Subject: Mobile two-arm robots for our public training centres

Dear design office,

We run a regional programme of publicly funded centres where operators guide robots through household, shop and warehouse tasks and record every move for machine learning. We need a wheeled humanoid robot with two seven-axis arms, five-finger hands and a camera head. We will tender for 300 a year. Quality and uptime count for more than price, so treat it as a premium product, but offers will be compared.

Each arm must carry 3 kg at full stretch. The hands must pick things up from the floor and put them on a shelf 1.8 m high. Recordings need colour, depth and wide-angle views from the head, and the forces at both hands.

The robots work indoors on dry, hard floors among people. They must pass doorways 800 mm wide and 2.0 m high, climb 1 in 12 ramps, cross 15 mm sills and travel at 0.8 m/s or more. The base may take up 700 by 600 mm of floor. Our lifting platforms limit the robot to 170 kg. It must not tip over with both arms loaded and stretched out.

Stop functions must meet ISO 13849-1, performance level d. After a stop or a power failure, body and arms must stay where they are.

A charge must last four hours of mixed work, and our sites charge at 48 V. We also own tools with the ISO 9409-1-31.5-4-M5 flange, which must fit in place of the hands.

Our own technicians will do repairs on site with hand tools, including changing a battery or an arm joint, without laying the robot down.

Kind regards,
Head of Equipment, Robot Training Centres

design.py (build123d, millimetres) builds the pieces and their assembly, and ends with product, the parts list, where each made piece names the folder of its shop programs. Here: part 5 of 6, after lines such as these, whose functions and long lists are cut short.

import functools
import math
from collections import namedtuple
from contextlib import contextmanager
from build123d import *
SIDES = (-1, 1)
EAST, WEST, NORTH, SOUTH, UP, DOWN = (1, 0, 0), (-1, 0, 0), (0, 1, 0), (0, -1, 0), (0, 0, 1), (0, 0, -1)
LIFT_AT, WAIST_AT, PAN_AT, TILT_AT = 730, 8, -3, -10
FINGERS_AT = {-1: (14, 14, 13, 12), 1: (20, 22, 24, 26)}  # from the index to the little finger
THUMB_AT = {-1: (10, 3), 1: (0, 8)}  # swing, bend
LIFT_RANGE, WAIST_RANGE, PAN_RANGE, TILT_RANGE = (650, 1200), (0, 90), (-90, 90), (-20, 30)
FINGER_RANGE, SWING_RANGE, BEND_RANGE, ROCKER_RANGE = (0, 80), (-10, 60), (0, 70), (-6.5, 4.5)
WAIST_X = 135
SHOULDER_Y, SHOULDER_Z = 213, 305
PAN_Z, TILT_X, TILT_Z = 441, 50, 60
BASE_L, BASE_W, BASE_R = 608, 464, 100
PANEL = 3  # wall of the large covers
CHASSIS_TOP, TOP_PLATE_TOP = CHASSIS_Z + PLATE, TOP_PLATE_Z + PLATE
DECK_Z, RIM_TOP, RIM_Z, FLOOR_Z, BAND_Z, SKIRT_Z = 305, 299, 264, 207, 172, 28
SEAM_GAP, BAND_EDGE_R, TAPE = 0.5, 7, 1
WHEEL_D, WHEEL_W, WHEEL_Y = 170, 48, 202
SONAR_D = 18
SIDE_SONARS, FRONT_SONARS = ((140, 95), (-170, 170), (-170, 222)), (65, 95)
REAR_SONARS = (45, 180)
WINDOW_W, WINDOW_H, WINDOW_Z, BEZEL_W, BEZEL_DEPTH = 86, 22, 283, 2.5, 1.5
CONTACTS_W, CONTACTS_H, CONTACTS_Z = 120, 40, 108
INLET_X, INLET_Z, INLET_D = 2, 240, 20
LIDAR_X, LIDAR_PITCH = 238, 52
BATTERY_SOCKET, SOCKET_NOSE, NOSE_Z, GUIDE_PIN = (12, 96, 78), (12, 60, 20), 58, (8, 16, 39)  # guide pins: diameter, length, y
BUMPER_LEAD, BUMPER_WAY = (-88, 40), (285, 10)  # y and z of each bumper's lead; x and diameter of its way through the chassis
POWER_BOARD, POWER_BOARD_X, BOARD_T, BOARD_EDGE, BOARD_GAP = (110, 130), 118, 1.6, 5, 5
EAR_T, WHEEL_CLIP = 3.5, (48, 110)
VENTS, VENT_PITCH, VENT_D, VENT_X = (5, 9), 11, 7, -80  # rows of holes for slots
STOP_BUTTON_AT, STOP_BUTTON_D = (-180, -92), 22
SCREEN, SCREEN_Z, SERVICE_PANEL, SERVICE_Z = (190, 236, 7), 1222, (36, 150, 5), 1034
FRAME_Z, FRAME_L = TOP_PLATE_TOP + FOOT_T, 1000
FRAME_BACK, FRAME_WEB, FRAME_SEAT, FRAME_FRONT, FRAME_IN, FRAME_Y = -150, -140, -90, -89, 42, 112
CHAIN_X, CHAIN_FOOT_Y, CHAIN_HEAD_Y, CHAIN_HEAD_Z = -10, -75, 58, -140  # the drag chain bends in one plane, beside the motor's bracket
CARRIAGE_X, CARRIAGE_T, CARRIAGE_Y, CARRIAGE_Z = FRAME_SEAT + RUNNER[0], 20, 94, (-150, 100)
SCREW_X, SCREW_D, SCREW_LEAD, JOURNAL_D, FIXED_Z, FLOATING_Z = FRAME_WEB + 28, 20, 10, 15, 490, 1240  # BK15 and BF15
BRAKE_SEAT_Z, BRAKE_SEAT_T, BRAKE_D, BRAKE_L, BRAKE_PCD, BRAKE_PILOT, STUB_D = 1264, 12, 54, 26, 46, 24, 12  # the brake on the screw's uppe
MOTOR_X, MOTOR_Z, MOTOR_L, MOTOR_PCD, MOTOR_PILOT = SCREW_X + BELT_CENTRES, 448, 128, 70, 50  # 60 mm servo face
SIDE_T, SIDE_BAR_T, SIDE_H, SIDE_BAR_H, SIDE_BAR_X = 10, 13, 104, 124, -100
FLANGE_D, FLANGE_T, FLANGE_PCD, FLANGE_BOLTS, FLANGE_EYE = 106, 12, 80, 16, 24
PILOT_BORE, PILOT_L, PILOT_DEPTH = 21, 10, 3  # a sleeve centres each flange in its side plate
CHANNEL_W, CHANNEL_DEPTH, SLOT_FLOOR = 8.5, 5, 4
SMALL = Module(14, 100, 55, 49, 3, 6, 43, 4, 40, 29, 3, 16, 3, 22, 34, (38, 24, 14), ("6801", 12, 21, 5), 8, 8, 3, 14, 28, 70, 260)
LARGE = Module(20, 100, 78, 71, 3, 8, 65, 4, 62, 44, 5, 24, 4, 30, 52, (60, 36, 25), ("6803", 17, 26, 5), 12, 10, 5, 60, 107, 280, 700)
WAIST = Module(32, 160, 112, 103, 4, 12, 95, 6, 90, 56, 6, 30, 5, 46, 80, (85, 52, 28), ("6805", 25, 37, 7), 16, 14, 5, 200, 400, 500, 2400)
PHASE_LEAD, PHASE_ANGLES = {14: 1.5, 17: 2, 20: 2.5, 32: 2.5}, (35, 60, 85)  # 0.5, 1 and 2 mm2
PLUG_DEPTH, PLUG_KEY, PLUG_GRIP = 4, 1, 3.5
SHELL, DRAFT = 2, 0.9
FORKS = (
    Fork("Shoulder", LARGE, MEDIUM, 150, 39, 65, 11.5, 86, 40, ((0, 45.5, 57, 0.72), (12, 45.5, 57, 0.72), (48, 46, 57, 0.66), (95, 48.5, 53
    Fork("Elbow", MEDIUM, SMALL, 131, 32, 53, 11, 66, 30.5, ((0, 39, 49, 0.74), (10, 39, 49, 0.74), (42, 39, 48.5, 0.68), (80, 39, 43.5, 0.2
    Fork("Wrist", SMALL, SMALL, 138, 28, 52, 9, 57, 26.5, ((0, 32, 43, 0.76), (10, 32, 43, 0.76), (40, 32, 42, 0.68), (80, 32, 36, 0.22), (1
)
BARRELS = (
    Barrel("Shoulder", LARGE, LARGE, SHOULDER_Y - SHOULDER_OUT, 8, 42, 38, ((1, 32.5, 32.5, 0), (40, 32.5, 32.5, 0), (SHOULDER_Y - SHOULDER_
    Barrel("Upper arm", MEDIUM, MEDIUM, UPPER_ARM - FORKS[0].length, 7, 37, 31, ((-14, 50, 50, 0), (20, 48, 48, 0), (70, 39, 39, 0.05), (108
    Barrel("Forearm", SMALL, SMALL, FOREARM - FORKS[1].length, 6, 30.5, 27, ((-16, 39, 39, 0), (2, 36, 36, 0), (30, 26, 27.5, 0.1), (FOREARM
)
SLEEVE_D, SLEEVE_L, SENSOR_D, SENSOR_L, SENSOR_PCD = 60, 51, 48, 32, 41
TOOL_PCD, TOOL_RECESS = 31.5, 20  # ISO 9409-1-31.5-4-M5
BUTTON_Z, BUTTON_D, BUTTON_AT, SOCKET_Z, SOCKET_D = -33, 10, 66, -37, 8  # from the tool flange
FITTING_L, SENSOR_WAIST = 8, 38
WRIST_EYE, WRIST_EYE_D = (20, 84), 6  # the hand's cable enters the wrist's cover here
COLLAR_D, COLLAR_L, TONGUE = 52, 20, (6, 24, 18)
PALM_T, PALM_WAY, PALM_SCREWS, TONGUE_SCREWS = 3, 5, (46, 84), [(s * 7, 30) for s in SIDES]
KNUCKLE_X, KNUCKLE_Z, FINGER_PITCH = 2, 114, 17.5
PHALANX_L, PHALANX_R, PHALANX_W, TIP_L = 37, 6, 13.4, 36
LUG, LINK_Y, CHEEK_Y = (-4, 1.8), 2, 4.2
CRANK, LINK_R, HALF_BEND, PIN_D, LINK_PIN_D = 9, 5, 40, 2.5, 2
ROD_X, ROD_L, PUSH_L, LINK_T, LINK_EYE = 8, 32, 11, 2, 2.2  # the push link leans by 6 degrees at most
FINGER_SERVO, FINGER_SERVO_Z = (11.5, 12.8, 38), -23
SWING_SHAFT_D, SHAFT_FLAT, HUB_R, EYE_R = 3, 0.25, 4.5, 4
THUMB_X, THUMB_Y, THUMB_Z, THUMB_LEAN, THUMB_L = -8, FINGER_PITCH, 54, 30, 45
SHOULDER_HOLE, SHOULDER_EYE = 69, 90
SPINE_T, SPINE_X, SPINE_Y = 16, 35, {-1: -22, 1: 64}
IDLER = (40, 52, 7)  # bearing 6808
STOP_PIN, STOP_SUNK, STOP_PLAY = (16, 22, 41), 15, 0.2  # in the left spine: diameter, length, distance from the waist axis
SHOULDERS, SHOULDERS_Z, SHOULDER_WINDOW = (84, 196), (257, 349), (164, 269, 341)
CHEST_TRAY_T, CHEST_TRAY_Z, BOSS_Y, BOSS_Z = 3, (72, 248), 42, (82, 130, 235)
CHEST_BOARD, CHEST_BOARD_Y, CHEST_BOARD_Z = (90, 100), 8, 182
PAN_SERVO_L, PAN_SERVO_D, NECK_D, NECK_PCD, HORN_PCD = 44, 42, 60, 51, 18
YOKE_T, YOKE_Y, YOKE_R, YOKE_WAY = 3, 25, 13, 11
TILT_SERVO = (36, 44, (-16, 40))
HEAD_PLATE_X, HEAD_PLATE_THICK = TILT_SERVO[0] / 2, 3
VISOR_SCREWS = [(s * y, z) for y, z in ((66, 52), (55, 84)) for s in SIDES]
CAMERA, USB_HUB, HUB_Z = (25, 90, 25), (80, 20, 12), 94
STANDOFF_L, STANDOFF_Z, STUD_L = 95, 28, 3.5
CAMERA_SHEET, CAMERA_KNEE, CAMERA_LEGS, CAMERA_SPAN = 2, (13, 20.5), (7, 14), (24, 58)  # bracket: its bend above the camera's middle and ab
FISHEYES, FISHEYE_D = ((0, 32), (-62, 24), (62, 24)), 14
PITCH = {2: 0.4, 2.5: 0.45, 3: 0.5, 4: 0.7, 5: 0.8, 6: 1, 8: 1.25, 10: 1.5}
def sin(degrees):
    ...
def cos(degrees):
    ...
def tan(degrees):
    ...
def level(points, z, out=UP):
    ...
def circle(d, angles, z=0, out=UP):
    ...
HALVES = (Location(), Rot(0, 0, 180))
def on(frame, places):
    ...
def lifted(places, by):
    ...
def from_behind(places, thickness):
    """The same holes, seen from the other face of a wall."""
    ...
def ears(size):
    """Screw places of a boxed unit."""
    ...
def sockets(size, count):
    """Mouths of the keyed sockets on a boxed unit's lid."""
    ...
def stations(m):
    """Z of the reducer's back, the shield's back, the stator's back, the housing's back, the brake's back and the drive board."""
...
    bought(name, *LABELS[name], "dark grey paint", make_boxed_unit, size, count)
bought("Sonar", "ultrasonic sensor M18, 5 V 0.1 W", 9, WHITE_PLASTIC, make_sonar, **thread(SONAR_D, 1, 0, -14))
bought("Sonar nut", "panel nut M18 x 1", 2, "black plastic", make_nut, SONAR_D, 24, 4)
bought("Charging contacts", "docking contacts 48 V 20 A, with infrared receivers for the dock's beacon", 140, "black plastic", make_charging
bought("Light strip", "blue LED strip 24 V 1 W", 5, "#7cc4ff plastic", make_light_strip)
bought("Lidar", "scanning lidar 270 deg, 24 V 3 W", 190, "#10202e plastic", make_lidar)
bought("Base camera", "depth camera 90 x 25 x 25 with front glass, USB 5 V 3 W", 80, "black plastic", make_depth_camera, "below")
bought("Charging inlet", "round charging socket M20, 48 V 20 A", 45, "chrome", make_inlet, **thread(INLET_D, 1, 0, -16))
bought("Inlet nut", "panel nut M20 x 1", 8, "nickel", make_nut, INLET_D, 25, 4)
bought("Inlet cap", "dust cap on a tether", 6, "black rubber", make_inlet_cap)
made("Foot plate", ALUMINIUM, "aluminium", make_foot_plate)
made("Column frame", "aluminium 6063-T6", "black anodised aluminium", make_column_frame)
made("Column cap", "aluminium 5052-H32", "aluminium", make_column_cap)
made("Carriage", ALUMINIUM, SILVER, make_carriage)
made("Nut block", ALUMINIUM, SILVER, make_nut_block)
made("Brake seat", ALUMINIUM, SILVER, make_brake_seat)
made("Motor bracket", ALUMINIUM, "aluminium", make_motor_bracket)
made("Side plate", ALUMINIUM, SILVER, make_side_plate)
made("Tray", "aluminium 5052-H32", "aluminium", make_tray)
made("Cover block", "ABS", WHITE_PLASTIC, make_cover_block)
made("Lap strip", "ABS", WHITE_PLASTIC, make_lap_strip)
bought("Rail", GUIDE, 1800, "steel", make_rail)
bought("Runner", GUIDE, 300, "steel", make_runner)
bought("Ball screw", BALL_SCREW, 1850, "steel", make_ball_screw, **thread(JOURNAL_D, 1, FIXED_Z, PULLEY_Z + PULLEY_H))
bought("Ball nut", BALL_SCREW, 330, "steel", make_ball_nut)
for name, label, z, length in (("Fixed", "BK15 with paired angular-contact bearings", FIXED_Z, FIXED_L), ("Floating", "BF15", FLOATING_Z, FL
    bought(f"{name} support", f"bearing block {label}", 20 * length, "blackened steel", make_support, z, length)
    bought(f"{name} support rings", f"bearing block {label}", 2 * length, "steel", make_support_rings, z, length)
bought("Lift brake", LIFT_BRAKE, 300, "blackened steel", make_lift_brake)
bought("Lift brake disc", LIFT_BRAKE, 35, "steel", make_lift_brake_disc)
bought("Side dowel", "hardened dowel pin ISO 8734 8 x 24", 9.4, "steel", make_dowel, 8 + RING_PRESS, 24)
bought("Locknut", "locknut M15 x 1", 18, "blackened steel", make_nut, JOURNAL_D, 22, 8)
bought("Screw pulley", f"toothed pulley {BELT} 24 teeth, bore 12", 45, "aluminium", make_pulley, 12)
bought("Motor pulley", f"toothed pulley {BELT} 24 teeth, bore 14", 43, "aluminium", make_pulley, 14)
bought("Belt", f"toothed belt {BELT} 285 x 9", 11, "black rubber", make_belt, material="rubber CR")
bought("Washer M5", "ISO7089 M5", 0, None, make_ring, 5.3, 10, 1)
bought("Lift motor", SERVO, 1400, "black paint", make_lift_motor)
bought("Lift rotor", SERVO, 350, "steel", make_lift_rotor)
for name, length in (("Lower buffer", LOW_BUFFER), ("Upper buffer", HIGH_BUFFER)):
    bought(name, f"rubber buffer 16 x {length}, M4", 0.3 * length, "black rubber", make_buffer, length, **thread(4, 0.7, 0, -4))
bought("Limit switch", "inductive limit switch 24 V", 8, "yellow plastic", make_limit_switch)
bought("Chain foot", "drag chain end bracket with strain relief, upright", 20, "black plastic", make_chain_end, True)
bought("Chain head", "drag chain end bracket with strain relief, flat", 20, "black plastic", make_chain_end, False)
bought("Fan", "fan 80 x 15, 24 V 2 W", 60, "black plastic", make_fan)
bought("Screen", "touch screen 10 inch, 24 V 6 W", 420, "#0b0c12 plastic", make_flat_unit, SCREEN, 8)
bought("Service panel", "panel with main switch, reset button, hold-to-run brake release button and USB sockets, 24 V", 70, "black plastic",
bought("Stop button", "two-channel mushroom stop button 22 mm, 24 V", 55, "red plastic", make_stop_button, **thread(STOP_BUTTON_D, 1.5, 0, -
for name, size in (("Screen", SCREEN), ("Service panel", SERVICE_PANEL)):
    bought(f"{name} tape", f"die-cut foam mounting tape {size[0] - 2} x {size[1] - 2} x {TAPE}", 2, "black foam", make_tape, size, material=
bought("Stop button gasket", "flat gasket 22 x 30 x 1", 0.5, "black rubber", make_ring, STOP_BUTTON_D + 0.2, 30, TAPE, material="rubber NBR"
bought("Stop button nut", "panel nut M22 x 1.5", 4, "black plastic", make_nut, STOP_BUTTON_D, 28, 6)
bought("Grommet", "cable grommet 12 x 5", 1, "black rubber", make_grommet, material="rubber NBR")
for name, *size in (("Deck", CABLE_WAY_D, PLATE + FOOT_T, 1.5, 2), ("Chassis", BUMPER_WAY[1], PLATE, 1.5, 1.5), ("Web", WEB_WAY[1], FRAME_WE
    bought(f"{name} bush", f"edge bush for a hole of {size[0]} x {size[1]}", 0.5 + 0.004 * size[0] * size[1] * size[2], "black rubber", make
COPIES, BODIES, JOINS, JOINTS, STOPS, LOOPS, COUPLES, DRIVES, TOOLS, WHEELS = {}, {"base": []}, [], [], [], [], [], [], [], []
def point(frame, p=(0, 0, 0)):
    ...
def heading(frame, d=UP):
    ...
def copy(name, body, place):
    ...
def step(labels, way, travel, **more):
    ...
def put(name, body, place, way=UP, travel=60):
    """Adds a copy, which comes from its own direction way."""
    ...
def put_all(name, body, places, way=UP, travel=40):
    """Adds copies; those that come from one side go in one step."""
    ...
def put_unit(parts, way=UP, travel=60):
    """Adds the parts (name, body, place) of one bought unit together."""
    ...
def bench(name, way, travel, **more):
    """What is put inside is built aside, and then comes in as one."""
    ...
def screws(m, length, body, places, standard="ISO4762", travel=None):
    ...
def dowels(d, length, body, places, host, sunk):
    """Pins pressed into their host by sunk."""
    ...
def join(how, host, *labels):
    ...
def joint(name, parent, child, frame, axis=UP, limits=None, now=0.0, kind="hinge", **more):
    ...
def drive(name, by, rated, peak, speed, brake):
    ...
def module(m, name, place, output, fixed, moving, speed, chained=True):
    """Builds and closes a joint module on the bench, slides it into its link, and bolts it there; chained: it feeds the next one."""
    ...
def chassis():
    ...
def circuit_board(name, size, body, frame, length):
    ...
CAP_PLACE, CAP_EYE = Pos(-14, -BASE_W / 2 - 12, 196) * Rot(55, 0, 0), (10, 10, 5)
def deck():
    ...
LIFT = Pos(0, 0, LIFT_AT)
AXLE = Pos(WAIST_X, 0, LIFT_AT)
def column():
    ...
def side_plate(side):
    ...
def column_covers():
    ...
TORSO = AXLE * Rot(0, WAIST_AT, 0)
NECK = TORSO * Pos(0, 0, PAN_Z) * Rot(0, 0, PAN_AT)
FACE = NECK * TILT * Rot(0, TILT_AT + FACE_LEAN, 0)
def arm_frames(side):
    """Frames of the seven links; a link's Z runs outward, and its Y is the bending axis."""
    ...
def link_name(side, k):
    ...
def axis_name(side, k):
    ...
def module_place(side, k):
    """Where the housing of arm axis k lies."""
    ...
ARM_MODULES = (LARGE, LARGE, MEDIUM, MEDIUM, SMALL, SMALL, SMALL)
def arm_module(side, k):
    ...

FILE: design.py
def torso():
    forward, output = heading(TORSO, EAST), AXLE * WAIST_MODULE
    flange, stub = output, AXLE * Pos(0, WAIST_FACE, 0) * Rot(-90, 0, 0)
    with bench("torso", EAST, 150):
        put("Right spine", "torso", TORSO)
        module(WAIST, "waist", TORSO * WAIST_MODULE, output, "torso", "carriage", 30, False)
        hub = put("Waist flange", "carriage", flange, UP, 20)
        screws(6, 16, "carriage", on(flange, output_bolts(WAIST, FLANGE_T - 6.4)))
        dowels(5, 12, "torso", on(TORSO, level([(0, SPINE_Y[-1])], SHOULDERS_Z[0])), "Right spine-1", 6)
        frame = put("Shoulder block", "torso", TORSO)
        dowels(5, 12, "torso", on(TORSO, level([(0, SPINE_Y[1])], SHOULDERS_Z[0], DOWN)), frame, 6)
        left = put("Left spine", "torso", TORSO, DOWN, 30)
        screws(6, 16, "torso", on(TORSO, spine_bolts(SHOULDER_WINDOW[1] - 6.2)))
        pin = put("Stop pin", "torso", TORSO * lifted(STOP_SEAT, -STOP_SUNK)[0], UP, 30)
        join("press", left, pin)
        seat = stub * Pos(0, 0, -STUB_L - IDLER[2])
        _, outer = put_unit([("Idler inner ring", "carriage", seat), ("Idler outer ring", "torso", seat)], UP, 20)
        join("press", left, outer)
        axle = put("Stub axle", "carriage", stub, UP, 30)
        with bench("chest tray", forward, 80):
            put("Chest tray", "torso", TORSO)
            put("Converter", "torso", TORSO * CHEST_CONVERTER)
            screws(4, 8, "torso", on(TORSO * CHEST_CONVERTER, ears(CONVERTER)))
        screws(3, 8, "torso", on(TORSO, TRAY_SCREWS))
        circuit_board("Chest board", CHEST_BOARD, "torso", TORSO * CHEST_BOARD_FRAME, 10)
        for side in SIDES:
            arm_module(side, 0)
            barrel_link(side, 0)
        neck()
        for way, end in ENDS.items():
            put(f"{end} waist shell", "torso", TORSO, (way, 0, 0), 100)
            with bench(f"{end.lower()} chest", [way * v for v in forward], 130):
                shell = put(f"{end} chest shell", "torso", TORSO)
                join("glue", shell, put(f"{end} collar", "torso", TORSO, UP, 20))
                if way > 0:
                    join("glue", shell, put("Chest window", "torso", TORSO, EAST, 20))
            if way > 0:
                screws(2.9, 9.5, "torso", on(TORSO, from_behind(front_bosses(BOSS_Z), CHEST_TRAY_T)), "TAPPING")
            else:
                screws(3, 8, "torso", on(TORSO, lifted(back_bosses(BOSS_Z), 2)))
    for side, host in zip(SIDES, (hub, axle)):
        frame = side_plate(side)
        join("glue", host, put("Pilot sleeve", "carriage", frame * Pos(0, 0, -PILOT_DEPTH), UP, 20))
        dowels(4, 12, "carriage", on(frame, flange_dowel(0)), host, 5)
        screws(5, 14, "carriage", on(frame, flange_bolts(SIDE_T - 5.2)))
    joint("waist", "carriage", "torso", AXLE, NORTH, WAIST_RANGE, WAIST_AT)
    STOPS.extend({"joint": "waist", "at": end - WAIST_AT, "between": [pin, axle]} for end in WAIST_RANGE)


def neck():
    top = TORSO * Pos(0, 0, PAN_Z)
    put("Neck post", "torso", TORSO * Pos(0, 0, SHOULDERS_Z[1]))
    pan = put_unit([("Pan servo", "torso", top), ("Pan horn", "neck", NECK)])
    screws(4, 60, "torso", on(top, neck_bolts(4 - PAN_SERVO_L)))
    joint("neck pan", "torso", "neck", NECK, UP, PAN_RANGE, PAN_AT)
    drive("neck pan", pan, 4, 8, 90, False)


def head():
    put("Cowl", "neck", NECK)
    put_all("Cowl sleeve", "neck", on(NECK, horn_bolts(0)), UP, 10)
    join("press", put("Yoke", "neck", NECK), put("Yoke bush", "neck", NECK * Pos(0, 0, COWL_FLOOR + YOKE_T), UP, 10))
    screws(3, 8, "neck", on(NECK, horn_bolts(COWL_FLOOR + YOKE_T)))
    tilt = put_unit([("Tilt servo", "head", FACE), ("Tilt horns", "neck", NECK * TILT)], (1, 0, 1))
    for side in SIDES:
        screws(3, 6, "neck", on(NECK * TILT * tilt_horn(side), horn_bolts(YOKE_T)))
    put("Helmet", "head", FACE, (1, 0, 1), 150)
    with bench("head plate", heading(FACE, EAST), 80):
        join("press", put("Head plate", "head", FACE), put("Head bush", "head", FACE * on_face([HEAD_CABLE_WAY], HEAD_PLATE_FRONT)[0], UP, 10))
        put("USB hub", "head", FACE * HUB_PLACE)
        screws(3, 8, "head", on(FACE * HUB_PLACE, ears(USB_HUB)))
        for y, z in FISHEYES:
            put("Side fisheye" if y else "Front fisheye", "head", FACE * Pos(HEAD_PLATE_FRONT, y, z) * Rot(0, 90, 0) * Rot(0, 0, 180 * (y < 0)))
            screws(2, 5, "head", on(FACE, on_face(fisheye_bolts(y, z), HEAD_PLATE_FRONT + 3)))
        put_all("Camera spacer", "head", on(FACE, on_face(STANDOFFS, HEAD_PLATE_FRONT)), UP, 10)
    screws(3, 8, "head", on(FACE, on_face(SERVO_BOLTS, HEAD_PLATE_FRONT)), travel=130)
    with bench("head camera", heading(FACE, EAST), 40):
        put("Camera bracket", "head", FACE)
        put("Head camera", "head", FACE * CAMERA_PLACE, EAST)
        screws(3, 6, "head", on(FACE * CAMERA_PLACE, on_face(CAMERA_BOLTS, -CAMERA_SHEET, WEST)))
    screws(3, 8, "head", on(FACE, on_face(STANDOFFS, HEAD_PLATE_FRONT + STANDOFF_L + CAMERA_SHEET)))
    with bench("visor", heading(FACE, EAST), 140):
        join("glue", put("Visor", "head", FACE), put("Face ring", "head", FACE, WEST, 40))
    screws(2.2, 13, "head", on(FACE, on_face(VISOR_SCREWS, HEAD_PLATE_X - 2, WEST)), "TAPPING", 90)
    joint("neck tilt", "neck", "head", FACE, NORTH, TILT_RANGE, TILT_AT)
    drive("neck tilt", tilt, 4, 8, 90, False)


# ---------------------------------------------------------------- arms and hands

OUTPUT_SCREW = {14: 12, 17: 14, 20: 16}


def barrel_link(side, k):
    barrel, frame, body = BARRELS[k // 2], arm_frames(side)[k], link_name(side, k)
    put(f"{barrel.name} barrel link", body, frame, UP, 20)
    screws(barrel.roll.out_bolt, OUTPUT_SCREW[barrel.roll.size], body, on(frame, output_bolts(barrel.roll, barrel.foot)))
    output = arm_module(side, k + 1)
    for half in HALVES:
        put(f"{barrel.name} barrel shell", body, frame * half, EAST, 60)
        screws(2.5, 6, body, on(frame * half, lifted(barrel_screws(barrel), 2)), "ISO7380")
    return output


def fork_link(side, k):
    fork, frame, body = FORKS[k // 2], arm_frames(side)[k], link_name(side, k)
    saddle = put(f"{fork.name} saddle", body, frame)
    put(f"{fork.name} fork link", body, frame, NORTH, 20)
    screws(fork.pitch.out_bolt, OUTPUT_SCREW[fork.pitch.size], body, on(frame * ear_frame(fork), output_bolts(fork.pitch, fork.ear - fork.pitch.out_bolt)))
    arm_module(side, k + 1)
    shells = [put(f"{fork.name} fork shell", body, frame * half, NORTH, 70) for half in HALVES]
    join("glue", shells[1], saddle)
    for half in HALVES:
        screws(2.5, 5, body, on(frame * half, lifted(fork_screws(fork), 1.5)), "ISO7380")


def tool_frame(side):
    return arm_frames(side)[6] * Pos(0, 0, -SENSOR_Z)


def arm(side):
    for k in (1, 3, 5):
        fork_link(side, k)
        if k < 5:
            barrel_link(side, k + 1)
    flange, body = tool_frame(side), link_name(side, 6)
    put("Force sensor", body, flange, UP, 20)
    screws(3, 12, body, on(flange, output_bolts(SMALL, SENSOR_Z + 5)))
    sleeve = put("Wrist sleeve", body, flange)
    screws(3, 12, body, on(flange, sensor_bolts(-4)))
    socket, *buttons = on(flange, wrist_fittings())
    put("Wrist plug", body, socket, UP, 15)  # the sensor's leads are drawn out through the holes and plugged to these three first
    put_all("Wrist button", body, buttons, UP, 15)
    screws(3, 5, body, on(flange, sleeve_screws()), "ISO4026")
    dowels(5, 10, body, on(flange, circle(TOOL_PCD, [0])), sleeve, 5.5)
    hand(side, flange, body)
    TOOLS.append({"on": f"Hand collar-{len(TOOLS) + 1}", "at": point(flange, (-25, 0, 100)), "payload_kg": 3})


def tip_bend(flex):
    """How far the link curls the tip when the knuckle is bent by flex."""
    low, high = -10.0, 130.0
    for _ in range(40):
        middle = (low + high) / 2
        pin = (Rot(0, -flex, 0) * Pos(0, 0, PHALANX_L) * Rot(0, -middle, 0) * Pos(LINK_TIP[0], 0, LINK_TIP[1])).position
        low, high = (middle, high) if math.dist((pin.X, pin.Z), LINK_ROOT) < LINK_L else (low, middle)
    return low


def stroke(flex):
    """Where the eye of the servo's rod stands when the knuckle is bent by flex."""
    x, z = polar(CRANK, flex - HALF_BEND)
    return z - math.sqrt(PUSH_L**2 - (x - ROD_X) ** 2)

def finger(name, base, flex, body):
    first = base * Rot(0, -flex, 0)
    last = first * Pos(0, 0, PHALANX_L) * Rot(0, -tip_bend(flex), 0)
    root, end = (frame * Pos(x, 0, z) for frame, (x, z) in ((base, LINK_ROOT), (last, LINK_TIP)))
    link = Location(Plane((root * Pos(0, LINK_Y, 0)).position, x_dir=end.position - root.position, z_dir=heading(base, NORTH)))
    pin, crank = base * Pos(ROD_X, 0, stroke(flex)), first * across([polar(CRANK, -HALF_BEND)], 0)[0]
    push = Location(Plane((pin * Pos(0, -LINK_T / 2, 0)).position, x_dir=crank.position - pin.position, z_dir=heading(base, NORTH)))
    sideways = Rot(-90, 0, 0)
    with bench(name, heading(base, EAST), 30):
        knuckle = put("Knuckle", body, base)
        join("press", knuckle, put("Link pin", body, root * sideways * Pos(0, 0, -4), UP, 13))
        with bench(f"{name} tip", heading(base, NORTH), 20):
            tip = put("Fingertip", f"{name} tip", last)
            join("press", tip, put("Link pin", f"{name} tip", end * sideways * Pos(0, 0, -4), UP, 13))
            put("Finger link", f"{name} link", link, UP, 10)
        phalanx = put("Phalanx", name, first, EAST, 25)
        for host, on_body, axis in ((knuckle, body, base), (tip, f"{name} tip", last)):
            join("press", host, put("Joint pin", on_body, axis * sideways * Pos(0, 0, -6), UP, 17))
        with bench(f"{name} drive", heading(base, EAST), 20):
            servo = put_unit([("Finger servo", body, base), ("Finger rod", f"{name} rod", pin)])
            put("Push link", f"{name} push link", push, EAST, 10)
            join("press", servo[1], put("Rod pin", f"{name} rod", pin * sideways * Pos(0, 0, -2.5), UP, 10))
        join("press", phalanx, put("Crank pin", name, crank * Pos(0, 0, -6), UP, 17))
        join("glue", phalanx, put("Finger pad", name, first * FINGER_PAD_PLACE, UP, 5))
        join("glue", tip, put("Tip pad", f"{name} tip", last * TIP_PAD_PLACE, UP, 5))
    screws(2, 6, body, lifted(on(base, KNUCKLE_SCREWS + FINGER_SERVO_SCREWS), PALM_T))
    joint(f"{name} servo", body, f"{name} rod", pin, UP, [stroke(a) for a in FINGER_RANGE], stroke(flex), "slide")
    joint(f"{name} knuckle", body, name, base, SOUTH)
    joint(f"{name} middle", name, f"{name} tip", last, SOUTH)
    joint(f"{name} link", body, f"{name} link", root * Pos(0, LINK_Y + 1, 0), SOUTH)
    joint(f"{name} push link", f"{name} rod", f"{name} push link", pin, SOUTH)
    LOOPS.append({"between": [f"{name} push link", name], "at": point(crank), "axis": heading(base, NORTH)})
    LOOPS.append({"between": [f"{name} link", f"{name} tip"], "at": point(end, (0, LINK_Y + 1, 0)), "axis": heading(base, NORTH)})
    drive(f"{name} servo", servo, 100, 150, 10, True)  # it has no brake, but locks itself


def thumb_frames(side, flange):
    swing, bend = THUMB_AT[side]
    base = flange * thumb_place(side)
    turned_base = base * Rot(0, 0, -side * swing)
    return base, turned_base, turned_base * THUMB_AXIS, turned_base * THUMB_AXIS * Pos(0, 0, THUMB_L) * Rot(0, bend, 0)


def thumb(side, flange, body):
    name = f"{HANDS[side].lower()} thumb"
    base, swung, axis, knuckle = thumb_frames(side, flange)
    with bench(name, heading(base, WEST), 40):
        swing = put_unit([("Swing servo", body, base), ("Swing shaft", name, swung * Pos(0, 0, -10))])
        metacarpal = put("Thumb base", name, swung, DOWN, 20)
        screws(2, 3, name, on(swung, lifted(HUB_SET_SCREW, SWING_SHAFT_D / 2 - SHAFT_FLAT + 3 - HUB_R)), "ISO4026")
        bend = put_unit([("Bend servo", name, axis), ("Bend shaft", f"{name} tip", knuckle * Rot(-90, 0, 0) * Pos(0, 0, LUG[0]))], UP, 30)
        thumb_tip = put("Thumb tip", f"{name} tip", tip := knuckle * Rot(0, 0, 180) * Pos(0, -sum(LUG), 0), NORTH, 20)
        screws(2, 3, f"{name} tip", on(tip, lifted(TIP_SET_SCREW, PIN_D / 2 - SHAFT_FLAT + 3 - EYE_R)), "ISO4026")
        join("glue", thumb_tip, put("Tip pad", f"{name} tip", tip * TIP_PAD_PLACE, UP, 5))
    screws(2, 6, body, lifted(on(base, SWING_SERVO_SCREWS), PALM_T))
    join("glue", metacarpal, swing[1], bend[0])  # the shafts have retaining compound besides their set screws
    join("glue", thumb_tip, bend[1])
    joint(f"{name} swing", body, name, base, (0, 0, -side), SWING_RANGE, THUMB_AT[side][0])
    joint(f"{name} bend", name, f"{name} tip", knuckle, NORTH, BEND_RANGE, THUMB_AT[side][1])
    drive(f"{name} swing", swing, 0.5, 0.8, 90, True)  # neither has a brake, but both lock themselves
    drive(f"{name} bend", bend, 0.35, 0.5, 90, True)


DIGITS = ("index", "middle finger", "ring finger", "little finger")


def hand(side, flange, body):
    put("Hand collar", body, flange, UP, 15)
    screws(5, 16, body, on(flange, tool_bolts(COLLAR_L - 12)))
    with bench(f"{HANDS[side].lower()} palm", heading(flange, EAST), 100):
        join("press", put("Palm plate", body, flange), put("Palm bush", body, flange * palm_way(side), UP, 10))
        for digit, y, flex in zip(DIGITS, FINGER_YS, FINGERS_AT[side]):
            finger(f"{HANDS[side].lower()} {digit}", flange * knuckle_place(side * y), flex, body)
    thumb(side, flange, body)
    put("Hand controller", body, flange, EAST, 20)
    screws(3, 14, body, on(flange, tongue_screws(HAND_CONTROL[0][1])))
    put("Hand back", body, flange, EAST, 40)
    _, swung, along, _ = thumb_frames(side, flange)
    step([palm := copy(f"{HANDS[side]} palm", body, flange)], None, 0, path=[[14 * v for v in heading(swung, WEST)], [100 * v for v in heading(along)]])
    screws(2.2, 9.5, body, on(flange, palm_screws(-1.6, WEST)), "TAPPING")
    join("glue", palm, put("Palm pad", body, flange, WEST, 6))


def build():
    chassis()
    deck()
    column()
    column_covers()
    torso()
    head()
    for side in SIDES:
        arm(side)


def solid(name):
    make, args, _ = PIECES[name]
    return make(*args)


def placed(name):
    return [place * solid(name) for place in COPIES[name]]


def entry(name):
    """A piece for the product; a bought unit lists the threads that it comes with."""
    data = dict(PIECES[name][2])
    if "bought" in data and not data["bought"].startswith("ISO"):
        threads = [{"male": False, "d": h.d, "pitch": PITCH.get(h.d, 1.5 if h.d == STOP_BUTTON_D else 1), "from": point(h.place), "to": point(h.place, (0, 0, -h.depth))} for h in solid(name).hole_table if h.kind == "thread"]
        data.update({"threads": data.get("threads", []) + threads} if threads else {})
    return data


# ================================================================ cables

CABLES = []
CHEST_SOCKETS = {  # on the board: X down, Y to the robot's left
    "feed": (37, 0), "buses": (38, 24), "waist": (26, -38), "right arm": (-2, -41), "left arm": (-2, 41), "converter": (20, 41), "24 V": (-16, 0),
    "right hand": (-34, -30), "neck pan": (-34, -15), "hub": (-34, 0), "neck tilt": (-34, 15), "left hand": (-34, 30),
}
POWER_SOCKETS = {
    "battery": (-34, -27), "first contactor": (36, -20), "second contactor": (36, 20), "torso": (-34, 27), "control": (-46, 0),
    "wheels": (34, 57), "lift": (10, 57), "right converter": (34, -57), "left converter": (10, -57),
}
POLE_PITCH = 11  # XT90


def way(body, frame, *points):
    return [(body, Vector(point(frame, p))) for p in points]


def fixed(*points):
    return way("base", Location(), *points)


def lay(d, stops, finish="black rubber"):
    CABLES.append({"d": d, "finish": finish, "through": [[body, [round(v, 2) for v in at], [round(v, 4) for v in along.normalized()]] for body, at, along in stops]})


def cable(d, *legs):
    """Straight runs between corners, each corner rounded to more than three diameters."""
    points = [stop for leg in legs for stop in leg]
    runs = [b - a for (_, a), (_, b) in zip(points, points[1:])]
    wants = [0, *(max(3.1 * d * tan(u.get_angle(v) / 2), d) for u, v in zip(runs, runs[1:])), 0]
    shares = [min(1, (run.length - 0.3) / (a + b + 1e-9)) for run, a, b in zip(runs, wants, wants[1:])]
    stops = [(*points[0], runs[0])]
    for k, (body, at) in enumerate(points[1:-1], 1):
        reach = wants[k] * min(shares[k - 1], shares[k])
        stops += [(body, at - runs[k - 1].normalized() * reach, runs[k - 1]), (body, at + runs[k].normalized() * reach, runs[k])] if reach > 0.2 else [(body, at, runs[k])]
    lay(d, [*stops, (*points[-1], runs[-1])])


def loop(d, *legs):
    """A cable that hangs freely through its points."""
    points = [stop for leg in legs for stop in leg]
    runs = [(b - a).normalized() for (_, a), (_, b) in zip(points, points[1:])]
    lay(d, [(body, at, u + v) for (body, at), u, v in zip(points, [runs[0], *runs], [*runs, runs[-1]])])


def socket(name, k, which=0):
    """The mouth of a boxed unit's socket."""
    size, count, places = {**BASE_UNITS, **DECK_UNITS, **TRAY_UNITS}[name]
    return tuple(point(on_tray(places[which]) if name in TRAY_UNITS else places[which], sockets(size, count)[k]))


def rise(p, z):
    return fixed(p, (p[0], p[1], z))


def back_out(p, x):
    return fixed(p, (x, p[1], p[2]))


def power(name, z, pole=0):
    x, y = POWER_SOCKETS[name]
    return rise(point(POWER_BOARD_FRAME, (x, y + pole * POLE_PITCH / 2, BOARD_GAP + BOARD_T)), z)


def chest(name, x, aside=0):
    down, left = CHEST_SOCKETS[name]
    return way("torso", TORSO * CHEST_BOARD_FRAME, (down, left + aside, BOARD_GAP + BOARD_T), (down, left + aside, x - TRAY_FRONT))


def in_torso(*points):
    return way("torso", TORSO, *points)


def base_wiring():
    lane, clip = 274, CHASSIS_TOP + 4.2
    face, lid = BATTERY_FRONT + BATTERY_SOCKET[0], CHASSIS_TOP + BATTERY_SOCKET[2]
    inlet, switch, dock = ((face - BATTERY_SOCKET[0] / 2, y, lid) for y in (-30, 15, 30))
    for pole in SIDES:
        leg = power("battery", lid - 10, pole)
        cable(6, leg, fixed((face, leg[0][1].Y, lid - 10)))
        for k, name in enumerate(("first contactor", "second contactor")):
            z = 174 - 6 * pole * SIDES[k]
            cable(6, power(name, z, pole), rise(socket("Contactor", 1 - k + (pole < 0), k), z)[::-1])
    cable(5, way("base", INLET, (0, 0, -16)), fixed((INLET_X, -150, INLET_Z), (inlet[0] + 6, -118, 230)), rise(inlet, 220)[::-1])
    cable(5, fixed((6 - BASE_L / 2, 0, CONTACTS_Z + CONTACTS_H / 2), (6 - BASE_L / 2, 0, 152), (-288, 108, 152), (-235, 110, 210), (-235, 110, lane), (-150, 60, lane)), rise(dock, lane)[::-1])
    cable(6, power("wheels", 146), rise(socket("Wheel drive", 1), 146)[::-1])
    cable(4, power("right converter", 135), fixed((205, -66, 145)), rise(socket("Converter", 1, 0), 158)[::-1])
    cable(4, power("left converter", 150), fixed((130, 66, 150), (205, 66, 156)), rise(socket("Converter", 1, 1), 158)[::-1])
    for k, side in enumerate(SIDES):
        z = 188 + 4 * k
        cable(6, rise(socket("Wheel drive", 3 * k), 160), fixed((195, side * 80, 160), (80, side * 78, 160), (80, side * WHEEL_CLIP[1], 125), (80, side * WHEEL_CLIP[1], clip), (0, side * WHEEL_CLIP[1], clip)), way(f"{HANDS[side].lower()} rocker", Location(), (0, side * 140, WHEEL_D / 2)))
        cable(3, rise(socket("Safety relay", 6 - k), z), fixed((78, -158, z), (78, side * 121, z)), rise(socket("Contactor", 2 * k, k), z)[::-1])
    cable(4, rise(socket("Safety relay", 4), 182), fixed((72, -158, 182)), power("control", 182)[::-1])
    cable(4, rise(socket("Converter", 0, 0), 172), fixed((170, -140, 172), (78, -135, 172), (60, -166, 172)), rise(socket("Safety relay", 3), 172)[::-1])
    (y, z), x, (edge_x, edge_y, edge_z) = BUMPER_LEAD, BUMPER_WAY[0], socket("Safety relay", 1)
    cable(3, fixed((BASE_L / 2, y, z), (x, y, z), (x, y, 165), (200, -152, 165)), rise((edge_x + 2, edge_y, edge_z), 165)[::-1])
    cable(3, fixed((-BASE_L / 2, y, z), (-x, y, z), (-x, y, 175)), rise((edge_x - 2, edge_y, edge_z), 175)[::-1])
    cable(4, rise(socket("Converter", 2, 1), 172), fixed((170, 140, 172), (78, 135, 172), (60, 166, 172)), rise(socket("Base controller", 2), 172)[::-1])
    cable(3, rise(socket("Base controller", 1), 165), fixed((60, 158, 165), (78, 130, 165), (200, 135, 165)), rise(socket("Wheel drive", 2), 165)[::-1])
    cable(3, rise(socket("Converter", 2, 0), 170), rise((LIDAR_X, -3, FLOOR_Z), 170)[::-1])
    corner = [point(LENS_CENTRE, ((BASE_R - PANEL - 2.2) * cos(a), (BASE_R - PANEL - 2.2) * sin(a), BAND_Z + 10)) for a in (60, 20)]
    cable(3, rise(socket("Base controller", 0), 178), fixed((60, 170, 178), (100, 190, 178), (235, 186, corner[0][2]), corner[0]))
    cable(3, fixed(corner[1], *((270, s * 154, corner[1][2]) for s in (1, -1)), (corner[1][0], -corner[1][1], corner[1][2])))
    (x0, z0), (x1, z1), (_, z2) = SIDE_SONARS
    wall, nose, r = BASE_W / 2, BASE_L / 2, SONAR_D / 2
    cable(3, rise(socket("Base controller", 3), 148), rise((x1, wall - 9, z1 - r), 148)[::-1])
    for side in SIDES:
        y, front = side * (wall - 9), (nose - 9, side * FRONT_SONARS[0], FRONT_SONARS[1] + r)
        cable(3, rise((x1, y, z1 + r), z2 - r))
        cable(3, fixed((x1 + r, y, z1), (-125, y, z1), (-85, side * 212, 194), (85, side * 212, 194), (x0 - 25, y, 130), (x0 - 25, y, z0), (x0 - r, y, z0)))
        cable(3, rise((x0, y, z0 + r), 128), fixed((240, side * 205, 128), (nose - 16, side * 150, 128)), rise(front, 128)[::-1])
    cable(3, fixed(*((nose - back, s * FRONT_SONARS[0], FRONT_SONARS[1]) for s, back in ((-1, 14), (-1, 27), (1, 27), (1, 14)))))
    y, z = REAR_SONARS
    cable(3, fixed((x1 - r, wall - 9, z1), (-232, wall - 14, z1), (-282, 170, z), (9 - nose, 120, z), (9 - nose, y + r, z)))
    cable(3, fixed(*((9 - nose, s * (y - r), z) for s in SIDES)))
    cable(2, way("base", INLET, (0, -15, 3), (0, -15, 20)), way("inlet cap", CAP_PLACE, CAP_EYE))

    def to_tray(y, x=-180, lane_y=None):
        """Over the battery, and up through the foot into the room behind the tray."""
        return fixed((100, lane_y or y, lane), (x + 40, lane_y or y, lane), (x, y, lane), (x, y, 345), (-214, 2 * y, 420))

    cable(6, power("lift", 196), fixed((100, -44, 235)), to_tray(-9, lane_y=-40), back_out(socket("Lift drive", 3), -216)[::-1])
    cable(6, rise(socket("Converter", 0, 1), 192), fixed((135, 80, 192), (135, 40, lane)), to_tray(9, lane_y=40), fixed((-214, 30, 900)), back_out(socket("Supply terminal", 0), -214)[::-1])
    cable(4, rise(socket("Base controller", 4), 235), fixed((-252, 110, 235), (-252, 110, 270), (-190, 12, 270), (-190, 12, 345), (-204, 44, 430), (-204, 44, 900)), back_out(socket("Network switch", 5), -204)[::-1])
    cable(3, way("base", on_back(SERVICE_Z), (0, 5, TAPE), (0, 5, -16)), fixed((-221, 62, 940), (-221, 62, 440), (-180, 15, 350), (-180, 15, 266)), rise(switch, 266)[::-1])
    cable(4, way("base", on_back(SERVICE_Z), (0, -5, TAPE), (0, -5, -18)), fixed((-200, -88, 940), (-200, -88, 440), (-191, -6, 365), (-191, -6, 270), (-256, -110, 270), (-256, -110, 220)), rise(socket("Safety relay", 0), 220)[::-1])
    cable(4, fixed((LIDAR_X, 3, FLOOR_Z), (LIDAR_X, 3, 188), (130, 12, 188), (130, 12, lane)), to_tray(2, -191, 12), fixed((-208, 26, 560)), back_out(socket("Network switch", 0), -208)[::-1])
    cable(4, fixed((BASE_CAMERA.position.X, -10, WINDOW_Z), (240, -10, 278)), to_tray(-2, -169, -10), fixed((-220, -4, 560), (-220, 10, 940)), back_out(socket("Computer", 1), -254)[::-1])
    x, y, top = *CHAIN_FOOT, FRAME_Z + 30
    for pole in SIDES:
        cable(4, power("torso", 200, pole), fixed((88 + 3 * pole, y + 3 * pole, 268), (x + 7, y + 3 * pole, 268), (x + 7, y + 3 * pole, top)))
    cable(2, back_out(socket("Computer", 6), -250), fixed((-216, -62, 940), (-216, -62, 440), (-170, 10, 350), (-170, 10, 272), (-120, y, 272), (x - 8, y, 272), (x - 8, y, top)))
    for k in range(2):
        lane_x, way_x, z = -206 - 8 * k, -186 + 14 * k, 264 + 15 * k
        cable(2.5, back_out(socket("Arm controller", 2, k), lane_x), fixed((lane_x, -50, 700), (lane_x, -50, 430), (way_x, -13, 350), (way_x, -13, z), (-120, y - 4 + 8 * k, z), (x - 2, y - 4 + 8 * k, z), (x - 2, y - 4 + 8 * k, top)))


def column_wiring():
    for k, (unit, n, which, x) in enumerate((("Computer", 0, 0, -243), ("Network switch", 6, 0, -200), ("Arm controller", 0, 0, -220), ("Arm controller", 0, 1, -212)), 1):
        cable(3, back_out(socket("Supply terminal", k), x), back_out(socket(unit, n, which), x)[::-1])
    for k in range(2):
        cable(4, back_out(socket("Arm controller", 1, k), -204 - 8 * k), back_out(socket("Network switch", 1 + k), -204 - 8 * k)[::-1])
    cable(4, back_out(socket("Network switch", 3), -212), fixed((-254, -8, 1040)), back_out(socket("Computer", 2), -254)[::-1])
    cable(4, back_out(socket("Lift drive", 0), -210), fixed((-210, -40, 700)), back_out(socket("Network switch", 4), -210)[::-1])
    cable(6, back_out(socket("Lift drive", 1), -216), fixed((-216, 4, 380), (-85, 0, 380), (-62, 52, 345), (MOTOR_X + 35, 52, 342), (MOTOR_X + 35, 12, 342)))
    (y, low), (_, high) = SWITCHES
    x = FRAME_WEB + 6
    cable(3, fixed((x, y, high - 14), (x, y, low + 14)))
    cable(3, fixed((x, y, low - 14), (x, y + 4, 560), (x, y + 4, 440), (x + 12, 6, 410), (x + 12, 2, 386), (-205, -4, 386)), back_out(socket("Lift drive", 2), -205)[::-1])
    cable(3, fixed((VENT_X - FAN[0] / 2, 0, FRAME_TOP + 11), (-175, 0, FRAME_TOP + 11), (-244, -7, 1170)), back_out(socket("Computer", 3), -244)[::-1])
    cable(4, way("base", on_back(SCREEN_Z), (0, 0, TAPE), (0, 0, -24)), fixed((-250, -20, 1165)), back_out(socket("Computer", 4), -250)[::-1])
    cable(3, way("base", on_back(SERVICE_Z), (0, 0, TAPE), (0, 0, -18)), back_out(socket("Computer", 5), -246)[::-1])
    x, y, z = GROMMET.position
    loop(5, fixed((-180, -107, 1348), (-182, -142, 1346), (-190, -172, 1295), (-211, -180, 1166), (-215, -180, 1015), (-192, -180, 760), (-214, -180, 590), (-245, -180, 720), (-236, -184, 950), (x - 1, y - 32, z - 16), (x, y - 16, z - 2), (x, y - 5, z), (x, y, z)))
    cable(5, fixed((x, y, z), (x, y + 30, z), (-190, -95, 940), (-190, -95, 440), (-180, 0, 365), (-180, 0, 270), (-238, -110, 270), (-238, -110, 208)), rise(socket("Safety relay", 2), 208)[::-1])
    x, y, z = FRAME_WEB + 6, -FRAME_IN + 3.5, BRAKE_Z + BRAKE_L / 2
    cable(3, fixed((SCREW_X, -BRAKE_D / 2 + 1, z), (SCREW_X, y, z), (SCREW_X, y, z - 40), (x, y, z - 90), (x, y, 440), (x + 12, -8, 400), (x + 12, 0, 374.5), (-198, -6, 374.5), (-210, -26, 420)), back_out(socket("Lift drive", 4), -210)[::-1])
    radius, middle = (CHAIN_HEAD_Y - CHAIN_FOOT_Y) / 2, (LIFT_AT + LIFT_RANGE[1]) / 2 + CHAIN_HEAD_Z + 40
    bend = [("base", CHAIN_FOOT_Y, FRAME_Z + 30, UP), ("base", CHAIN_FOOT_Y, middle, UP), ("carriage", CHAIN_FOOT_Y + radius, middle + radius, NORTH), ("carriage", CHAIN_HEAD_Y, middle, DOWN), ("carriage", CHAIN_HEAD_Y, LIFT_AT + CHAIN_HEAD_Z + 20, DOWN)]
    lay(18, [(body, Vector(CHAIN_X, y, z), Vector(along)) for body, y, z, along in bend], "black plastic")

def feed(m, frame, body, side):
    """The last stretch to a drive's angled plug, from the output's side (1) or from behind (-1)."""
    _, y, z = plug_place(m).position
    return y + m.wire / 2 + 0.5, way(body, frame, (0, y + m.wire / 2 + 0.5, z + side * (plug_size(m.wire)[1] / 2 - 0.5)))


def onward(m, frame, body, wire):
    """From the plug in a drive's second socket into the hollow shaft."""
    _, (_, y, z) = board_plugs(m)
    return way(body, frame, (0, y + PLUG_GRIP / 2, z), (0, (m.tube - wire) / 2 - 1, z + SMALL.wire - wire), (0, 0, -m.gear))


def motor_leads(m, frame, body):
    _, _, stator, _, brake, board = stations(m)
    for angle in PHASE_ANGLES:
        cable(PHASE_LEAD[m.size], *(way(body, frame * motor_lead(m, z, [angle])[0], (0, 0, 0)) for z in (stator, board)))
    cable(1.5, *(way(body, frame * motor_lead(m, z, [300])[0], (0, 0, 0)) for z in (brake, board)))


def arm_wiring(side):
    frames, name = arm_frames(side), HANDS[side].lower()
    r, end = feed(LARGE, module_place(side, 0), "torso", -1)
    cable(LARGE.wire, chest(f"{name} arm", 68), in_torso((68, side * 18, SHOULDER_Z - 30), (r, side * 14, SHOULDER_Z)), end)
    for k, m in enumerate(ARM_MODULES):
        motor_leads(m, module_place(side, k), link_name(side, k - 1))
    # Each lead from joint to joint is a bundle of loose, finely stranded cores in a braid, which bears the joint's twist.
    for k, (m, after) in enumerate(zip(ARM_MODULES, ARM_MODULES[1:])):
        start, body, frame = onward(m, module_place(side, k), link_name(side, k - 1), after.wire), link_name(side, k), frames[k]
        r, end = feed(after, module_place(side, k + 1), body, -1 if k % 2 else 1)
        if k % 2:
            fork = FORKS[k // 2]
            y = lead_groove(fork)[1] + after.wire / 2 + 0.5
            cable(after.wire, start, way(body, frame, (0, y, 0), (0, y, fork.crotch - 16), (0, r, fork.length + board_plugs(after)[0][2] - 11)), end)
        else:
            barrel = BARRELS[k // 2]
            y, mouth = -blade(barrel) - after.wire / 2 - 0.3, lead_exit(barrel)
            cable(after.wire, start, way(body, frame, (0, 0, mouth - 3), (0, y, mouth + 2), (0, y, barrel.length - r)), end)
    flange, body = tool_frame(side), link_name(side, 6)
    for fitting in wrist_fittings():
        for x in SIDES:
            cable(1, way(body, flange * fitting, (x, 0, -FITTING_L), (x, 0, (SENSOR_WAIST - SLEEVE_D) / 2 - 0.5)))
    top = SLEEVE_D / 2 + WRIST_PLUG_H
    cable(4, way(body, flange, (top, 0, SOCKET_Z + 22), (top, 0, SOCKET_Z + 32), (top + 22, -12, 10), (top + 22, -12, 45), (top - 4, -4, 45), (top - 8, 0, 13), (COLLAR_D / 2 - 2, 0, 13)))
    hand_wiring(side, flange, body)
    outside = [way(link_name(side, k), frames[k], *points) for k, points in OUTER_CABLES[side].items()]
    cable(4, chest(f"{name} hand", 72), in_torso((72, side * 26, 245), (72, side * 60, 300), (50, side * SHOULDER_EYE, 358), (0, side * SHOULDER_EYE, 358), (0, side * SHOULDER_EYE, 378)))
    (x, z), wrist, half = WRIST_EYE, link_name(side, 5), frames[5] * HALVES[side > 0]
    loop(4, in_torso((0, side * SHOULDER_EYE, 378), (0, side * SHOULDER_EYE, 388), *OUTER_SAG[side]), *outside, way(wrist, half, (x, 42, z), (x, 33, z)))
    # It passes the last joint through its hollow shaft, to the force sensor, which hands it on to the wrist's plug.
    low = FORKS[-1].crotch + SHELL + 5.5
    cable(4, way(wrist, half, (x, 33, z), (x + 1.5, 11, z), (x + 3, 8, low), (0, 0, low), (0, 0, FORKS[-1].length - SMALL.gear)), way(body, frames[6], (0, 0, 8)))


OUTER_SAG = {-1: ((-2, -96, 402), (-14, -118, 407), (-45, -155, 368), (-64, -195, 270), (20, -226, 155), (106, -315, 121)), 1: ((1, 96, 402), (9, 118, 410), (30, 144, 396))}
OUTER_CABLES = {  # by link
    -1: {3: ((1, -79, -83), (-11, -1, -74), (5, 45, -50), (20, 60, 0), (15, 56, 60), (10, 48, 130)), 5: ((-20, 48, -15), (-6, 52, 36), (12, 54, 72))},
    1: {1: ((92, -21, -5), (79, 17, 54), (64, -9, 118), (38, -56, 122), (-15, -75, 110), (-80, -75, 70), (-92, -48, 150)), 3: ((-23, -60, -88), (-30, -60, -20), (-15, -52, 90), (-7, -48, 157)), 5: ((15, -50, 0), (0, -53, 40), (-14, -54, 72))},
}


def hand_wiring(side, flange, body):
    (low, high), _, (start, stop) = HAND_CONTROL
    x, back = (low + high) / 2, KNUCKLE_Z + FINGER_SERVO_Z - FINGER_SERVO[2]
    cable(1.5, way(body, flange, (COLLAR_D / 2 - 2, 0, 13), (18, 0, 13), (18, 0, start + 4), (high, 0, start + 4)))
    axis = thumb_frames(side, flange)[2]
    for s in (-0.55, 0.55):  # the two leads of each servo
        for y in FINGER_YS:
            cable(1, way(body, flange * Pos(s, 0, 0), (x + 1, y * 0.3 + math.copysign(4, y), stop), (x + 1, y * 0.3 + math.copysign(4, y), stop + 3), (x + 3, y, back - 3), (x + 3, y, back)))
        cable(1, way(body, flange, (low + 1.5, s - side * 13, stop), (low + 1.5, s - side * 13, 46), (-5, s - side * 13, 46), (s - 5, 0, THUMB_Z + 10), (s - 5, side * (THUMB_Y - 6), THUMB_Z + 10)))
        cable(1, way(body, flange * Pos(0, 0, s), (x, side * 14, 30), (x, side * 24.5, 30), (-5, side * 24.5, 32)), way(f"{HANDS[side].lower()} thumb", axis, (s, 0, -12), (s, 0, THUMB_SEAT - THUMB_SEAT_L + 1)))


def torso_wiring():
    frame, (x, y, z) = TORSO * WAIST_MODULE, CHAIN_HEAD
    motor_leads(WAIST, frame, "torso")
    r, end = feed(WAIST, frame, "torso", -1)
    cable(WAIST.wire, chest("waist", 66), in_torso((66, -2, 106), (-6, -2, 106), (-6, 52, 85), (0, 52, r)), end)
    channel, slot = CARRIAGE_Y + CHANNEL_DEPTH - 2.2, WAIST_FACE + SLOT_FLOOR + 2.4
    for up in (-2.1, 2.1):  # two cores of 6 mm2 pass the left side plate and the stub axle
        over = way("carriage", LIFT, (x + 5 - up, y - 4, z + 20), (x + 5 - up, y - 4, z - 30), (-20 - up, 90, z - 30), (-20 - up, 90, up), (-2, 90, up), (13, channel, up), (60, channel, up), (80, slot, up), (WAIST_X + 2, slot, up))
        cable(4, over, in_torso((2, 47, up), (14 + up, 44, 50), (10 + up, 18 + up, 104), (68, 18 + up, 104)), chest("feed", 68, 1.7 * up)[::-1])

    def through_waist(up):
        """From the drag chain across the carriage, along the right side plate and through the waist's hollow shaft."""
        return way("carriage", LIFT, (x - 6, y + up, z + 20), (x - 6, y + up, z - 22), (-32 - up, 35, z - 22), (-32 - up, -90.5, z - 22), (-32 - up, -90.5, up), (-10, -90.5, up), (10, -channel, up), (60, -channel, up), (80, -slot, up), (WAIST_X - 1, -slot, up))

    for up in (-2.6, 2.6):
        cable(2.5, through_waist(up), in_torso((-1, 41, up), (-18 - up, 43, 30), (-18 - up, 27, 113 + up), (60, 27, 113 + up)), chest("buses", 60, up)[::-1])
    for k, name in ((0, "converter"), (2, "24 V")):
        mouth, window = point(CHEST_CONVERTER, sockets(CONVERTER, 3)[k]), 11 - 3 * k
        cable(4, in_torso(mouth, (-16 - 4 * k, *mouth[1:]), (-16 - 4 * k, window, 117), (64, window, 117)), chest(name, 64)[::-1])
    cable(3, chest("neck pan", 56), in_torso((56, 21, 290), (0, 8, 300), (0, 8, 360), (0, 13, 380), (0, 13, PAN_Z - PAN_SERVO_L - 2)))
    cable(3, chest("neck tilt", 66), in_torso((66, 10, 285), (-2.2, 0, 290), (-2.2, 0, PAN_Z - 10)), way("neck", NECK, (-2.2, 0, 30)), way("head", FACE, (-42, 0, 24), (-TILT_SERVO[0] / 2, 0, 24)))
    mouths = [point(HUB_PLACE, p) for p in sockets(USB_HUB, 6)]
    face, _, row = mouths[0]

    def to_hub(y, mouth):
        """Up through the pan servo, round the tilt servo and through the head plate."""
        return in_torso((1.6, y, 288), (1.6, y, PAN_Z - 10)) + way("neck", NECK, (1.6, y, 26)) + way("head", FACE, (-36, 3 * y, 14), (-30, 2 * y, HEAD_CABLE_WAY[1]), (face + 14, y, HEAD_CABLE_WAY[1]), (face + 14, mouth[1], row), mouth)

    cable(2, through_waist(0), in_torso((-1, 45, 0), (-52, 45, 0), (-52, 10, 288)), to_hub(-1.7, mouths[2]))
    cable(2.5, chest("hub", 60), in_torso((60, 2, 282)), to_hub(1.7, mouths[3]))
    for k, (aside, height) in zip((1, 0, 5), FISHEYES):
        reach, end = face + (16 if aside else 36), ((0.7 * aside, height + 4), (1.04 * aside, height)) if aside else ((0, height + 20), (0, height + FISHEYE_D / 2 - 1))
        cable(2.5, way("head", FACE, mouths[k], (reach, mouths[k][1], row), *((reach, *p) for p in end)))
    cable(3, way("head", FACE, mouths[4], (face + 30, mouths[4][1], row), (face + 40, 34, 48)), way("head", FACE * CAMERA_PLACE, (-18, 34, 0), (0, 34, 0)))


def wiring():
    base_wiring()
    column_wiring()
    torso_wiring()
    for side in SIDES:
        arm_wiring(side)


def arm_move(side, *angles):
    return {axis_name(side, k): angle for k, angle in enumerate(angles)}


def grip(side, flex):
    """Closes a hand until its knuckles are bent by flex."""
    name = HANDS[side].lower()
    fingers = {f"{name} {digit} servo": round(stroke(flex) - stroke(now), 2) for digit, now in zip(DIGITS, FINGERS_AT[side])}
    return {**fingers, f"{name} thumb swing": 0.4 * flex, f"{name} thumb bend": 0.3 * flex}


def played(*steps):
    pose = {}
    return [{"move": (pose := {**pose, **move}), "seconds": seconds} for seconds, move in steps]


SHOW = played(
    (1.6, {"roll": 300, "lift": 180, "waist": 0, "neck pan": -25, **arm_move(-1, 10, 10, -10, -35, 20, -25, -15), **arm_move(1, 10, 25, 10, -10, 10, 15, 10), **grip(1, 50), **grip(-1, 5)}),
    (1.4, {"waist": 22, "neck tilt": 22, **arm_move(-1, 5, 25, -20, -50, 35, -45, -30), **arm_move(1, -20, 15, 20, -20, 20, 25, 20)}),
    (0.7, grip(-1, 55)),
    (1.6, {"lift": 320, "waist": 0, "neck pan": 30, "neck tilt": 5, **arm_move(-1, -10, 5, 0, -10, 10, -10, 0), **arm_move(1, 15, 30, -10, -30, -15, 20, -20)}),
    (0.7, grip(1, 5)),
)

if __name__ == "__main__":
    build()
    wiring()
    assembly = Compound(children=[
        *placed("Chassis plate"),  # Chassis plate
        *placed("Chassis bush"),  # Chassis bush
        *placed("Bumper block"),  # Bumper block
        *placed("Cap screw M6x50"),  # Cap screw M6x50
        *placed("Carrier spacer"),  # Carrier spacer
        *placed("Caster carrier"),  # Caster carrier
        *placed("Cap screw M8x30"),  # Cap screw M8x30
        *placed("Caster plate"),  # Caster plate
        *placed("Caster fork"),  # Caster fork
        *placed("Caster wheel"),  # Caster wheel
        *placed("Cap screw M6x10"),  # Cap screw M6x10
        *placed("Pivot block"),  # Pivot block
        *placed("Cap screw M8x20"),  # Cap screw M8x20
        *placed("Swing arm"),  # Swing arm
        *placed("Pivot bush"),  # Pivot bush
        *placed("Hub stator"),  # Hub stator
        *placed("Hub rotor"),  # Hub rotor
        *placed("Tyre"),  # Tyre
        *placed("Axle nut"),  # Axle nut
        *placed("Set screw M6x12"),  # Set screw M6x12
        *placed("Caster shoe"),  # Caster shoe
        *placed("Cap screw M8x25"),  # Cap screw M8x25
        *placed("Shoulder screw"),  # Shoulder screw
        *placed("Battery socket"),  # Battery socket
        *placed("Cap screw M6x14"),  # Cap screw M6x14
        *placed("Cable clip"),  # Cable clip
        *placed("Cap screw M4x10"),  # Cap screw M4x10
        *placed("Wheel drive"),  # Wheel drive
        *placed("Converter"),  # Converter
        *placed("Contactor"),  # Contactor
        *placed("Board spacer"),  # Board spacer
        *placed("Power board"),  # Power board
        *placed("Cap screw M3x14"),  # Cap screw M3x14
        *placed("Post"),  # Post
        *placed("Deck rim"),  # Deck rim
        *placed("Base camera"),  # Base camera
        *placed("Cap screw M3x10"),  # Cap screw M3x10
        *placed("Charging inlet"),  # Charging inlet
        *placed("Inlet nut"),  # Inlet nut
        *placed("Top plate"),  # Top plate
        *placed("Deck bush"),  # Deck bush
        *placed("Base controller"),  # Base controller
        *placed("Safety relay"),  # Safety relay
        *placed("Cap screw M4x12"),  # Cap screw M4x12
        *placed("Band"),  # Band
        *placed("Corner lens"),  # Corner lens
        *placed("Light strip"),  # Light strip
        *placed("Lidar"),  # Lidar
        *placed("Cap screw M3x8"),  # Cap screw M3x8
        *placed("Tapping screw 2.9x13"),  # Tapping screw 2.9x13
        *placed("Countersunk screw M8x25"),  # Countersunk screw M8x25
        *placed("Deck cover"),  # Deck cover
        *placed("Countersunk screw M3x10"),  # Countersunk screw M3x10
        *placed("Battery"),  # Battery
        *placed("Front skirt"),  # Front skirt
        *placed("Skirt block"),  # Skirt block
        *placed("Sonar"),  # Sonar
        *placed("Sonar nut"),  # Sonar nut
        *placed("Bumper"),  # Bumper
        *placed("Button screw M4x12"),  # Button screw M4x12
        *placed("Rear skirt"),  # Rear skirt
        *placed("Charging contacts"),  # Charging contacts
        *placed("Wheel arch"),  # Wheel arch
        *placed("Inlet cap"),  # Inlet cap
        *placed("Column frame"),  # Column frame
        *placed("Foot plate"),  # Foot plate
        *placed("Cap screw M8x22"),  # Cap screw M8x22
        *placed("Rail"),  # Rail
        *placed("Cap screw M5x18"),  # Cap screw M5x18
        *placed("Runner"),  # Runner
        *placed("Web bush"),  # Web bush
        *placed("Limit switch"),  # Limit switch
        *placed("Cap screw M3x16"),  # Cap screw M3x16
        *placed("Ball screw"),  # Ball screw
        *placed("Ball nut"),  # Ball nut
        *placed("Nut block"),  # Nut block
        *placed("Cap screw M6x20"),  # Cap screw M6x20
        *placed("Fixed support"),  # Fixed support
        *placed("Fixed support rings"),  # Fixed support rings
        *placed("Floating support"),  # Floating support
        *placed("Floating support rings"),  # Floating support rings
        *placed("Brake seat"),  # Brake seat
        *placed("Lift brake"),  # Lift brake
        *placed("Lift brake disc"),  # Lift brake disc
        *placed("Cap screw M3x35"),  # Cap screw M3x35
        *placed("Locknut"),  # Locknut
        *placed("Screw pulley"),  # Screw pulley
        *placed("Set screw M4x10"),  # Set screw M4x10
        *placed("Cap screw M5x45"),  # Cap screw M5x45
        *placed("Motor bracket"),  # Motor bracket
        *placed("Lift motor"),  # Lift motor
        *placed("Lift rotor"),  # Lift rotor
        *placed("Washer M5"),  # Washer M5
        *placed("Cap screw M5x16"),  # Cap screw M5x16
        *placed("Motor pulley"),  # Motor pulley
        *placed("Lower buffer"),  # Lower buffer
        *placed("Cap screw M6x16"),  # Cap screw M6x16
        *placed("Belt"),  # Belt
        *placed("Carriage"),  # Carriage
        *placed("Cap screw M5x20"),  # Cap screw M5x20
        *placed("Cap screw M6x30"),  # Cap screw M6x30
        *placed("Chain head"),  # Chain head
        *placed("Chain foot"),  # Chain foot
        *placed("Column cap"),  # Column cap
        *placed("Upper buffer"),  # Upper buffer
        *placed("Fan"),  # Fan
        *placed("Button screw M4x20"),  # Button screw M4x20
        *placed("Dowel 8x24"),  # Dowel 8x24
        *placed("Cap screw M10x25"),  # Cap screw M10x25
        *placed("Tray"),  # Tray
        *placed("Lift drive"),  # Lift drive
        *placed("Cap screw M4x8"),  # Cap screw M4x8
        *placed("Arm controller"),  # Arm controller
        *placed("Network switch"),  # Network switch
        *placed("Supply terminal"),  # Supply terminal
        *placed("Computer"),  # Computer
        *placed("Side plate"),  # Side plate
        *placed("Side dowel"),  # Side dowel
        *placed("Front lower cover"),  # Front lower cover
        *placed("Cover block"),  # Cover block
        *placed("Lap strip"),  # Lap strip
        *placed("Front upper cover"),  # Front upper cover
        *placed("Tapping screw 2.9x9.5"),  # Tapping screw 2.9x9.5
        *placed("Rear lower cover"),  # Rear lower cover
        *placed("Service panel tape"),  # Service panel tape
        *placed("Service panel"),  # Service panel
        *placed("Grommet"),  # Grommet
        *placed("Rear upper cover"),  # Rear upper cover
        *placed("Screen tape"),  # Screen tape
        *placed("Screen"),  # Screen
        *placed("Stop button gasket"),  # Stop button gasket
        *placed("Stop button"),  # Stop button
        *placed("Stop button nut"),  # Stop button nut
        *placed("Button screw M4x45"),  # Button screw M4x45
        *placed("Right spine"),  # Right spine
        *placed("Housing 32"),  # Housing 32
        *placed("Wave washer 32"),  # Wave washer 32
        *placed("Stator 32"),  # Stator 32
        *placed("Rotor shaft 32"),  # Rotor shaft 32
        *placed("Magnet ring 32"),  # Magnet ring 32
        *placed("Tube seal 32"),  # Tube seal 32
        *placed("Tube bush 32"),  # Tube bush 32
        *placed("Inner ring 6805"),  # Inner ring 6805
        *placed("Outer ring 6805"),  # Outer ring 6805
        *placed("Shield 32"),  # Shield 32
        *placed("Lip seal 32"),  # Lip seal 32
        *placed("Brake 32"),  # Brake 32
        *placed("Brake disc 32"),  # Brake disc 32
        *placed("Motor encoder ring 32"),  # Motor encoder ring 32
        *placed("Circular spline 32"),  # Circular spline 32
        *placed("Flexspline 32"),  # Flexspline 32
        *placed("Wave generator 32"),  # Wave generator 32
        *placed("Cable tube 32"),  # Cable tube 32
        *placed("Dowel 5x8"),  # Dowel 5x8
        *placed("Cap screw M3x45"),  # Cap screw M3x45
        *placed("Output encoder ring 32"),  # Output encoder ring 32
        *placed("Drive spacer"),  # Drive spacer
        *placed("Joint drive 32"),  # Joint drive 32
        *placed("Cap screw M2.5x25"),  # Cap screw M2.5x25
        *placed("Cap screw M4x55"),  # Cap screw M4x55
        *placed("Drive plug 5"),  # Drive plug 5
        *placed("Waist flange"),  # Waist flange
        *placed("Dowel 5x12"),  # Dowel 5x12
        *placed("Shoulder block"),  # Shoulder block
        *placed("Left spine"),  # Left spine
        *placed("Stop pin"),  # Stop pin
        *placed("Idler inner ring"),  # Idler inner ring
        *placed("Idler outer ring"),  # Idler outer ring
        *placed("Stub axle"),  # Stub axle
        *placed("Chest tray"),  # Chest tray
        *placed("Chest board"),  # Chest board
        *placed("Housing 20"),  # Housing 20
        *placed("Wave washer 20"),  # Wave washer 20
        *placed("Stator 20"),  # Stator 20
        *placed("Rotor shaft 20"),  # Rotor shaft 20
        *placed("Magnet ring 20"),  # Magnet ring 20
        *placed("Tube seal 20"),  # Tube seal 20
        *placed("Tube bush 20"),  # Tube bush 20
        *placed("Inner ring 6803"),  # Inner ring 6803
